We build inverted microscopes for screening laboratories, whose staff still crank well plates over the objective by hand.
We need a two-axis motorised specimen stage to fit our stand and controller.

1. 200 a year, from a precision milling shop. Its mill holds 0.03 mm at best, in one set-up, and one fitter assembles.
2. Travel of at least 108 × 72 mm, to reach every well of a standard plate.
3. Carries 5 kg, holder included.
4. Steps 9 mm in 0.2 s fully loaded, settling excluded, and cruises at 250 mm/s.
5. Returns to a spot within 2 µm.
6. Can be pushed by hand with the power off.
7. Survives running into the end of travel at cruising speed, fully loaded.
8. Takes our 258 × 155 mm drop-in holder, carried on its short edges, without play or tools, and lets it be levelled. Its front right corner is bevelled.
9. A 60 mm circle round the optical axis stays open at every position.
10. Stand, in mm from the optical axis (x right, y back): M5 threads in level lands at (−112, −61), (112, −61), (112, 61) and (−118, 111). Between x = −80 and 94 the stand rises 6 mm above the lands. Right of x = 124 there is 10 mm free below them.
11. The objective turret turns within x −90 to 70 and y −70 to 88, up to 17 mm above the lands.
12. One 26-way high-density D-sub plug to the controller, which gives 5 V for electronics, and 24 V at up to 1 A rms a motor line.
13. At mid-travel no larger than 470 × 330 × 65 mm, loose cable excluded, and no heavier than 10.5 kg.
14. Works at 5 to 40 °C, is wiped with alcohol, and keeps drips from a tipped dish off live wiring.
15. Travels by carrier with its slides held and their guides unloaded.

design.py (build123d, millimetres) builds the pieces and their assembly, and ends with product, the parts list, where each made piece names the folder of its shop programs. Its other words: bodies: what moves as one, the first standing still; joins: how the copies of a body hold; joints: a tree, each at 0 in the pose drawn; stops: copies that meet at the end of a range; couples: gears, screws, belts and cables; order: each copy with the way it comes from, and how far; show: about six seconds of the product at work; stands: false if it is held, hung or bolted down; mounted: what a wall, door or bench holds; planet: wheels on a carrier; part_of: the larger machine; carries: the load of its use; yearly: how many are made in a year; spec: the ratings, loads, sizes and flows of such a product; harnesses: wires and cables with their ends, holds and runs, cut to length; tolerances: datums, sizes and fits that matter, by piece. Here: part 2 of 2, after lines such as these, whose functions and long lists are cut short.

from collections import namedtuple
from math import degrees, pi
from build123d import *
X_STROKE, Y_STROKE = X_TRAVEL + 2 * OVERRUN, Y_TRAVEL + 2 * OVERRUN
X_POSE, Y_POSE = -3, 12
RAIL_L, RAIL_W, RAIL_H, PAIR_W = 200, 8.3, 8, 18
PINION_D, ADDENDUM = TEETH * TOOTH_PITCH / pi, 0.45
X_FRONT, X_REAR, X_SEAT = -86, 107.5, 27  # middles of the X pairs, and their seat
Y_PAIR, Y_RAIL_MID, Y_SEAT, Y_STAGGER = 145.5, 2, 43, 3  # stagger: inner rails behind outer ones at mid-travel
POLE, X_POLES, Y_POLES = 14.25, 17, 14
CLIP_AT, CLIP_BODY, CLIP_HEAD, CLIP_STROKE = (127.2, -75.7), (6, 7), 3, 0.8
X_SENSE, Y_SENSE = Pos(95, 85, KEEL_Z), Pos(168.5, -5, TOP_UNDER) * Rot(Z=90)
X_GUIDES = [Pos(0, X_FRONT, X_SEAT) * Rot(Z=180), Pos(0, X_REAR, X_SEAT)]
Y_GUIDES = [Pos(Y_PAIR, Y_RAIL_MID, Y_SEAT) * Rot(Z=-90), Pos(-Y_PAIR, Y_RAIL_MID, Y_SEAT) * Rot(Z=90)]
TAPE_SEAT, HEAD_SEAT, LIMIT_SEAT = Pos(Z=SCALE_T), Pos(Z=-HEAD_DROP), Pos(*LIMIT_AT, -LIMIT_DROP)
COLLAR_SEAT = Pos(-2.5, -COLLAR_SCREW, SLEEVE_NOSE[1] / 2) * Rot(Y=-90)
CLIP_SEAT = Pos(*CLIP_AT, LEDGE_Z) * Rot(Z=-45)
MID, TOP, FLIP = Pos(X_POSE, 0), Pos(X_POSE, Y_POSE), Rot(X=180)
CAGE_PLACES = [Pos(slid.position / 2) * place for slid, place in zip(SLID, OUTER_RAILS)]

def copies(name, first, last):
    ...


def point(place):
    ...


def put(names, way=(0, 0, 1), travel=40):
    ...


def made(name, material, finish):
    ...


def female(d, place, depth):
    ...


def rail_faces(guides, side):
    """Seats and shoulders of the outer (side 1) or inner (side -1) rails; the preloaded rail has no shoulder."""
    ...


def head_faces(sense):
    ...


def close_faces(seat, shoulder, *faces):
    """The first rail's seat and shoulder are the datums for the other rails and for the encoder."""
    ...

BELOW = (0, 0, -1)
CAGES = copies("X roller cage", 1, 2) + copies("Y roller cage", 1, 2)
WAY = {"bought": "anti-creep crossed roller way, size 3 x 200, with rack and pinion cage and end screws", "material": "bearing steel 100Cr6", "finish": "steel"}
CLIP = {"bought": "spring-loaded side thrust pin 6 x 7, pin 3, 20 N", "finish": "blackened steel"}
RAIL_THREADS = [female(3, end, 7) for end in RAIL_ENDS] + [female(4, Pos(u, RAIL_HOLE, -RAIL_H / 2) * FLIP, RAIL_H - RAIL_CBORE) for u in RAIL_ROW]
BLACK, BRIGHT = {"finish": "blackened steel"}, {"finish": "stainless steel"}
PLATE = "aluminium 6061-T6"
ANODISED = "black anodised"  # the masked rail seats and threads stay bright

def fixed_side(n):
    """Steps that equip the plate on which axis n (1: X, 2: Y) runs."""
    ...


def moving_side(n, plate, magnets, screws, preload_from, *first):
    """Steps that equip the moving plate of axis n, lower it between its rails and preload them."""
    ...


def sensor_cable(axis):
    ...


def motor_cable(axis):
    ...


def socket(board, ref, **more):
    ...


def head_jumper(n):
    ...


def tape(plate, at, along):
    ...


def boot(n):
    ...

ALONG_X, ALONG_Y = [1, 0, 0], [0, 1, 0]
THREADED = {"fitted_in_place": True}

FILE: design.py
HARNESSES = [
    head_jumper(1), head_jumper(2),
    {"name": "X motor", "after": "Limit board screw-1", "cables": [motor_cable("X")],
     "ends": {"motor": socket("Coil board-1", "J1"), "power": socket("Main board-1", "J2")},
     "holds": {"t1": tape("Base", [120, -125, 18.4], ALONG_X), "t2": tape("Base", [193, -80, 19.6], ALONG_Y), "t3": tape("Base", [193, 40, 19.6], ALONG_Y)},
     "runs": [["motor", 48, "t1", 115, [165, -125, 18.8], [188, -117, 19], "t2", 125, "t3", 85, [188, 78, 10], [170, 96, 10], "power"]]},
    {"name": "X sensors", "after": "Limit board screw-1", "cables": [sensor_cable("X")],
     "ends": {"sensors": socket("Limit board-1", "J1"), "signal": socket("Main board-1", "J3")}, "runs": [["sensors", 38, [180, 88, 20], "signal"]]},
    {"name": "Y loop", "after": "Loop boot-1", "cables": [sensor_cable("Y"), motor_cable("Y")],
     "ends": {"sensors": socket("Limit board-2", "J1", **THREADED), "motor": socket("Coil board-2", "J1", **THREADED),
              "signal": socket("Main board-1", "J4", **THREADED), "power": socket("Main board-1", "J5", **THREADED)},
     "holds": {"strap": boot(1), "sleeve": boot(2)},
     "runs": [["sensors", 85, [170, 88, 39], [190, 104, 36], "strap"], ["motor", 56, [192, 95, 37], "strap"],
              {"via": ["strap", 158, [268, 108, 50], [299, 100, 34], [274, 88, 11], "sleeve"], "cover": "braid"}, ["sleeve", 55, "signal"], ["sleeve", 39, "power"]]},
]
X_ROW, Y_ROW = copies("Track magnet", 1, X_POLES), copies("Track magnet", X_POLES + 1, X_POLES + Y_POLES)
X_RANGE, Y_RANGE = [-X_STROKE / 2 - X_POSE, X_STROKE / 2 - X_POSE], [-Y_STROKE / 2 - Y_POSE, Y_STROKE / 2 - Y_POSE]

product = {
    "name": "XY linear motor microscope stage",
    "yearly": 200,
    "pieces": {
        **made("Base plate", PLATE, ANODISED),
        **made("Middle plate", PLATE, ANODISED),
        **made("Top plate", PLATE, ANODISED),
        **made("X yoke", "mild steel S235", "nickel"),
        **made("Y yoke", "mild steel S235", "nickel"),
        **made("Coil", "copper winding", "copper"),
        **made("Coil potting", "cast epoxy", "black plastic"),
        **made("Coil frame", "resin", "black plastic"),
        **made("Coil board", "FR4", "black plastic"),  # the boards' black is solder mask
        **made("Limit board", "FR4", "black plastic"),
        **made("Main board", "FR4", "black plastic"),
        **made("Cover", "aluminium 5052-H32", ANODISED),
        **made("Cable strap", "aluminium 5052-H32", ANODISED),
        **made("Buffer", "rubber PU", "black rubber"),
        **made("Cable sleeve", "acetal (POM)", "black plastic"),
        **made("Wing lid", "stainless steel 304", "stainless steel"),
        **made("Trench lid", "PC", "black plastic"),
        "Outer rail": {**WAY, "threads": RAIL_THREADS},
        "Inner rail": {**WAY, "threads": RAIL_THREADS},
        "X roller cage": WAY,
        "Y roller cage": WAY,
        "Cage pinion": WAY,
        "End screw": {"bought": "slotted end screw M3x5 for size 3 rails", **BRIGHT, "threads": [{**female(3, Pos(), 5), "male": True}]},
        "Datum rail screw": {"bought": "ISO4762 M3x10", **BLACK},
        "Rail locking screw": {"bought": "ISO4762 M4x8", **BLACK},
        "Rail washer": {"bought": "ISO7089 M4", **BRIGHT},
        "X rail screw": {"bought": "ISO4762 M4x10", **BLACK},
        "Y rail screw": {"bought": "ISO4762 M4x8", **BLACK},
        "Preload screw": {"bought": "ISO4026 M3x8", **BLACK},
        "Track magnet": {"bought": "NdFeB block magnet 35 x 13 x 5, N48, black epoxy coat", "material": "magnet NdFeB", "finish": "black paint", "grams": 17},
        "Yoke screw": {"bought": "ISO4762 M3x5", **BRIGHT},
        "Coil screw": {"bought": "ISO7380 M3x6", **BRIGHT},
        "Readhead": {"bought": "optical linear encoder readhead with FFC socket, 20 um pitch, 5 V 0.25 W", "finish": "dark grey paint", "grams": 4},
        "Readhead screw": {"bought": "ISO4762 M2x6", **BRIGHT},
        "X encoder tape": {"bought": "self-adhesive encoder tape 6 x 0.15 x 140, 20 um pitch", "material": "stainless steel 304", **BRIGHT},
        "Y encoder tape": {"bought": "self-adhesive encoder tape 6 x 0.15 x 100, 20 um pitch", "material": "stainless steel 304", **BRIGHT},
        "Limit board screw": {"bought": "ISO4762 M2x6", **BRIGHT},
        "Limit magnet": {"bought": "MAGNET 4x3"},
        "Stop screw": {"bought": "ISO4762 M4x6", **BLACK},
        "Holder support": {"bought": "ISO4026 M4x8", **BRIGHT},
        "Clip body": CLIP,
        "Clip pin": CLIP,
        "Lid screw": {"bought": "ISO4762 M2x5", **BRIGHT},
        "Loop boot": {"bought": "rubber cable sleeve 4.6 x 7 x 14", "material": "rubber CR", "finish": "black rubber"},
        "Warning label": {"bought": "self-adhesive warning triangle 25 mm", "material": "PVC", "finish": "#f2d21b plastic"},
        "Connector": {"bought": "high-density D-sub 26 plug, right angle, with jack posts", "finish": "nickel", "grams": 12},
        "Main board screw": {"bought": "ISO7380 M3x6", **BRIGHT},
        "Cover screw": {"bought": "ISO7380 M3x6", **BRIGHT},
        "Strap screw": {"bought": "ISO7380 M3x6", **BRIGHT},
        "Clamp collar": {"bought": "slit clamp collar 10 x 20 x 8", "material": "aluminium 6061-T6", "finish": ANODISED,
                         "threads": [female(3, COLLAR_SEAT * Pos(Z=-3.25), 5.5)]},
        "Collar screw": {"bought": "ISO4762 M3x8", **BRIGHT},
    },
    "bodies": {
        "base": ["Base plate-1"],
        "middle": ["Middle plate-1", "Inner rail-1", "Inner rail-2", "Outer rail-3", "Outer rail-4", *copies("End screw", 5, 12), *copies("X rail screw", 1, 16),
                   *copies("Datum rail screw", 9, 16), *copies("Rail locking screw", 9, 16), *copies("Rail washer", 9, 16), *copies("Preload screw", 9, 16),
                   "X yoke-1", *X_ROW, *copies("Yoke screw", 1, 14),
                   "Coil board-2", *copies("Coil", 7, 12), "Coil potting-2", "Coil frame-2", *copies("Coil screw", 5, 8), "Readhead-2", *copies("Readhead screw", 3, 4),
                   "Limit board-2", *copies("Limit board screw", 3, 4), "X encoder tape-1", *copies("Limit magnet", 1, 2), *copies("Buffer", 1, 2),
                   "Stop screw-2", "Cable strap-1", *copies("Strap screw", 1, 2), "Loop boot-1", "Wing lid-1", *copies("Lid screw", 1, 2)],
        "top": ["Top plate-1", "Inner rail-3", "Inner rail-4", *copies("End screw", 13, 16), *copies("Y rail screw", 1, 16), "Y yoke-1", *Y_ROW,
                *copies("Yoke screw", 15, 26), "Y encoder tape-1", *copies("Limit magnet", 3, 4), *copies("Buffer", 3, 4),
                *copies("Holder support", 1, 6), "Clip body-1", "Warning label-1"],
        "clip": ["Clip pin-1"],
        **{f"cage {k + 1}": [name] for k, name in enumerate(CAGES)},
        **{f"pinion {k}": [f"Cage pinion-{k}"] for k in range(1, 5)},
    },
    "joins": [
        *[[magnet, "X yoke-1", "glue"] for magnet in X_ROW], *[[magnet, "Y yoke-1", "glue"] for magnet in Y_ROW],
        *[[f"Coil-{i + 1}", f"Coil board-{i // 6 + 1}", "solder"] for i in range(12)],
        *[[f"Coil potting-{i // 6 + 1}", f"Coil-{i + 1}", "glue"] for i in range(12)],  # the poured resin is itself the glue
        *[[f"Coil {a}-{n}", f"Coil {b}-{n}", "glue"] for n in (1, 2) for a, b in (("frame", "board"), ("potting", "board"), ("potting", "frame"))],
        *[[name, "Middle plate-1", "glue"] for name in ("X encoder tape-1", "Limit magnet-1", "Limit magnet-2", "Buffer-1", "Buffer-2")],
        *[[name, "Top plate-1", "glue"] for name in ("Y encoder tape-1", "Limit magnet-3", "Limit magnet-4", "Buffer-3", "Buffer-4", "Warning label-1")],
        ["Connector-1", "Main board-1", "solder"], ["Clamp collar-1", "Cable sleeve-1", "clamp"], ["Cable sleeve-1", "Loop boot-2", "clamp"],
        ["Cable strap-1", "Loop boot-1", "clamp"], ["Trench lid-1", "Base plate-1", "glue"], ["Clip body-1", "Top plate-1", "press"],
    ],
    # Each motor pushes its plate across the air gap and holds it by servo current; unpowered, both slides run free
    "joints": [
        {"name": "x", "type": "slide", "on": "base", "moves": "middle", "at": [0, 0, X_SEAT + RAIL_H / 2], "axis": [1, 0, 0], "range": X_RANGE},
        {"name": "y", "type": "slide", "on": "middle", "moves": "top", "at": [X_POSE, 0, Y_SEAT + RAIL_H / 2], "axis": [0, 1, 0], "range": Y_RANGE},
        *[{"name": f"cage {k + 1}", "type": "slide", "on": on, "moves": f"cage {k + 1}", "at": point(CAGE_PLACES[k]), "axis": axis, "range": [v / 2 for v in span]}
          for k, (on, axis, span) in enumerate([("base", [1, 0, 0], X_RANGE)] * 2 + [("middle", [0, 1, 0], Y_RANGE)] * 2)],
        *[{"name": f"pinion {k}", "type": "hinge", "on": f"cage {k}", "moves": f"pinion {k}", "at": point(place), "axis": list(place.z_axis.direction)}
          for k, place in enumerate(CAGE_PLACES, 1)],
        {"name": "clip", "type": "slide", "on": "top", "moves": "clip", "at": point(TOP * CLIP_SEAT), "axis": list(CLIP_SEAT.x_axis.direction), "range": [0, CLIP_STROKE]},
    ],
    # The pinion rolls on the racks of both rails, so its cage runs half as far as the plate
    "couples": [{"follows": f"{part} {k}", "drive": drive, "ratio": ratio, "between": [f"Cage pinion-{k}", f"{side} rail-{k}"], "friction": True, "planet": True}
                for k, drive in enumerate("xxyy", 1) for part, side, ratio in (("cage", "Outer", 0.5), ("pinion", "Inner", (-1) ** k * degrees(1 / PINION_D)))],
    "stops": [
        {"joint": "x", "at": X_RANGE[1], "between": ["Buffer-1", "Stop screw-1"]}, {"joint": "x", "at": X_RANGE[0], "between": ["Buffer-2", "Stop screw-1"]},
        {"joint": "y", "at": Y_RANGE[1], "between": ["Buffer-3", "Stop screw-2"]}, {"joint": "y", "at": Y_RANGE[0], "between": ["Buffer-4", "Stop screw-2"]},
    ],
    "tolerances": {"Base plate": close_faces(*rail_faces(X_GUIDES, 1), *head_faces(X_SENSE)),
                   "Middle plate": close_faces(*rail_faces(X_GUIDES, -1), X_SENSE * TAPE_SEAT, *rail_faces(Y_GUIDES, 1), *head_faces(Y_SENSE)),
                   "Top plate": close_faces(*rail_faces(Y_GUIDES, -1), Y_SENSE * TAPE_SEAT)},
    "harnesses": HARNESSES,
    "order": [
        {"put": ["Base plate-1"]},
        {"group": "main board", "steps": [{"put": ["Main board-1"]}, put("Connector-1", BELOW)]},
        put("@main board", BELOW), put(copies("Main board screw", 1, 4), BELOW),
        *fixed_side(1), put("Trench lid-1"), *moving_side(1, "Middle plate-1", X_ROW, copies("Yoke screw", 1, 14), (0, 1, 0)), *fixed_side(2),
        {"group": "loop end", "steps": [{"put": ["Cable sleeve-1"]}, put("Loop boot-2", ALONG_X), put("Clamp collar-1", ALONG_X), put("Collar screw-1")]},
        put("@loop end", BELOW), put("Loop boot-1"), put("Cable strap-1"), put(copies("Strap screw", 1, 2)), put("Wing lid-1"), put(copies("Lid screw", 1, 2)),
        *moving_side(2, "Top plate-1", Y_ROW, copies("Yoke screw", 15, 26), (-1, 0, 0), put(["Clip body-1", "Clip pin-1"])),
        put([*copies("Holder support", 1, 6), "Warning label-1"]), put("Cover-1", BELOW), put(copies("Cover screw", 1, 6), BELOW),
    ],
    "show": [{"move": {"x": -55, "y": 26}, "seconds": 1}, {"move": {"x": 60}, "seconds": 1.3}, {"move": {"y": -12}, "seconds": 0.6},
             {"move": {"x": -55}, "seconds": 1.3}, {"move": {"y": -50}, "seconds": 0.6}, {"move": {"x": 0, "y": 0}, "seconds": 1.2}],
    "carries": [{"on": ["Top plate-1"], "newtons": 60}],  # through the holder and its six supports
    # Watts are without end, at 8 N an axis; rated is the peak thrust at 1 A, of which eddy drag, guides and loop take 2.5 N at 300 mm/s
    "spec": {"size": [423, 296, 58], "volts": 24, "watts": 8, "range_c": [5, 40], "celsius": [5, 40],  # size without the loop
             "loads": [{"on": "Top plate-1", "newtons": 60, "way": BELOW}],
             "work": [{"drive": axis, "by": "motor", "out": axis, "travel": travel, "newtons": 15.5, "rated": 18} for axis, travel in (("x", 120), ("y", 80))],
             "mates": [["Top plate-1", "specimen holder 258 x 155"], ["Base plate-1", "microscope stand, 4 screws"], ["Connector-1", "HD D-sub 26"]]},
    "stands": False, "mounted": ["Base plate-1"], "part_of": "inverted microscope",  # the four M5 screws come with the stand
}
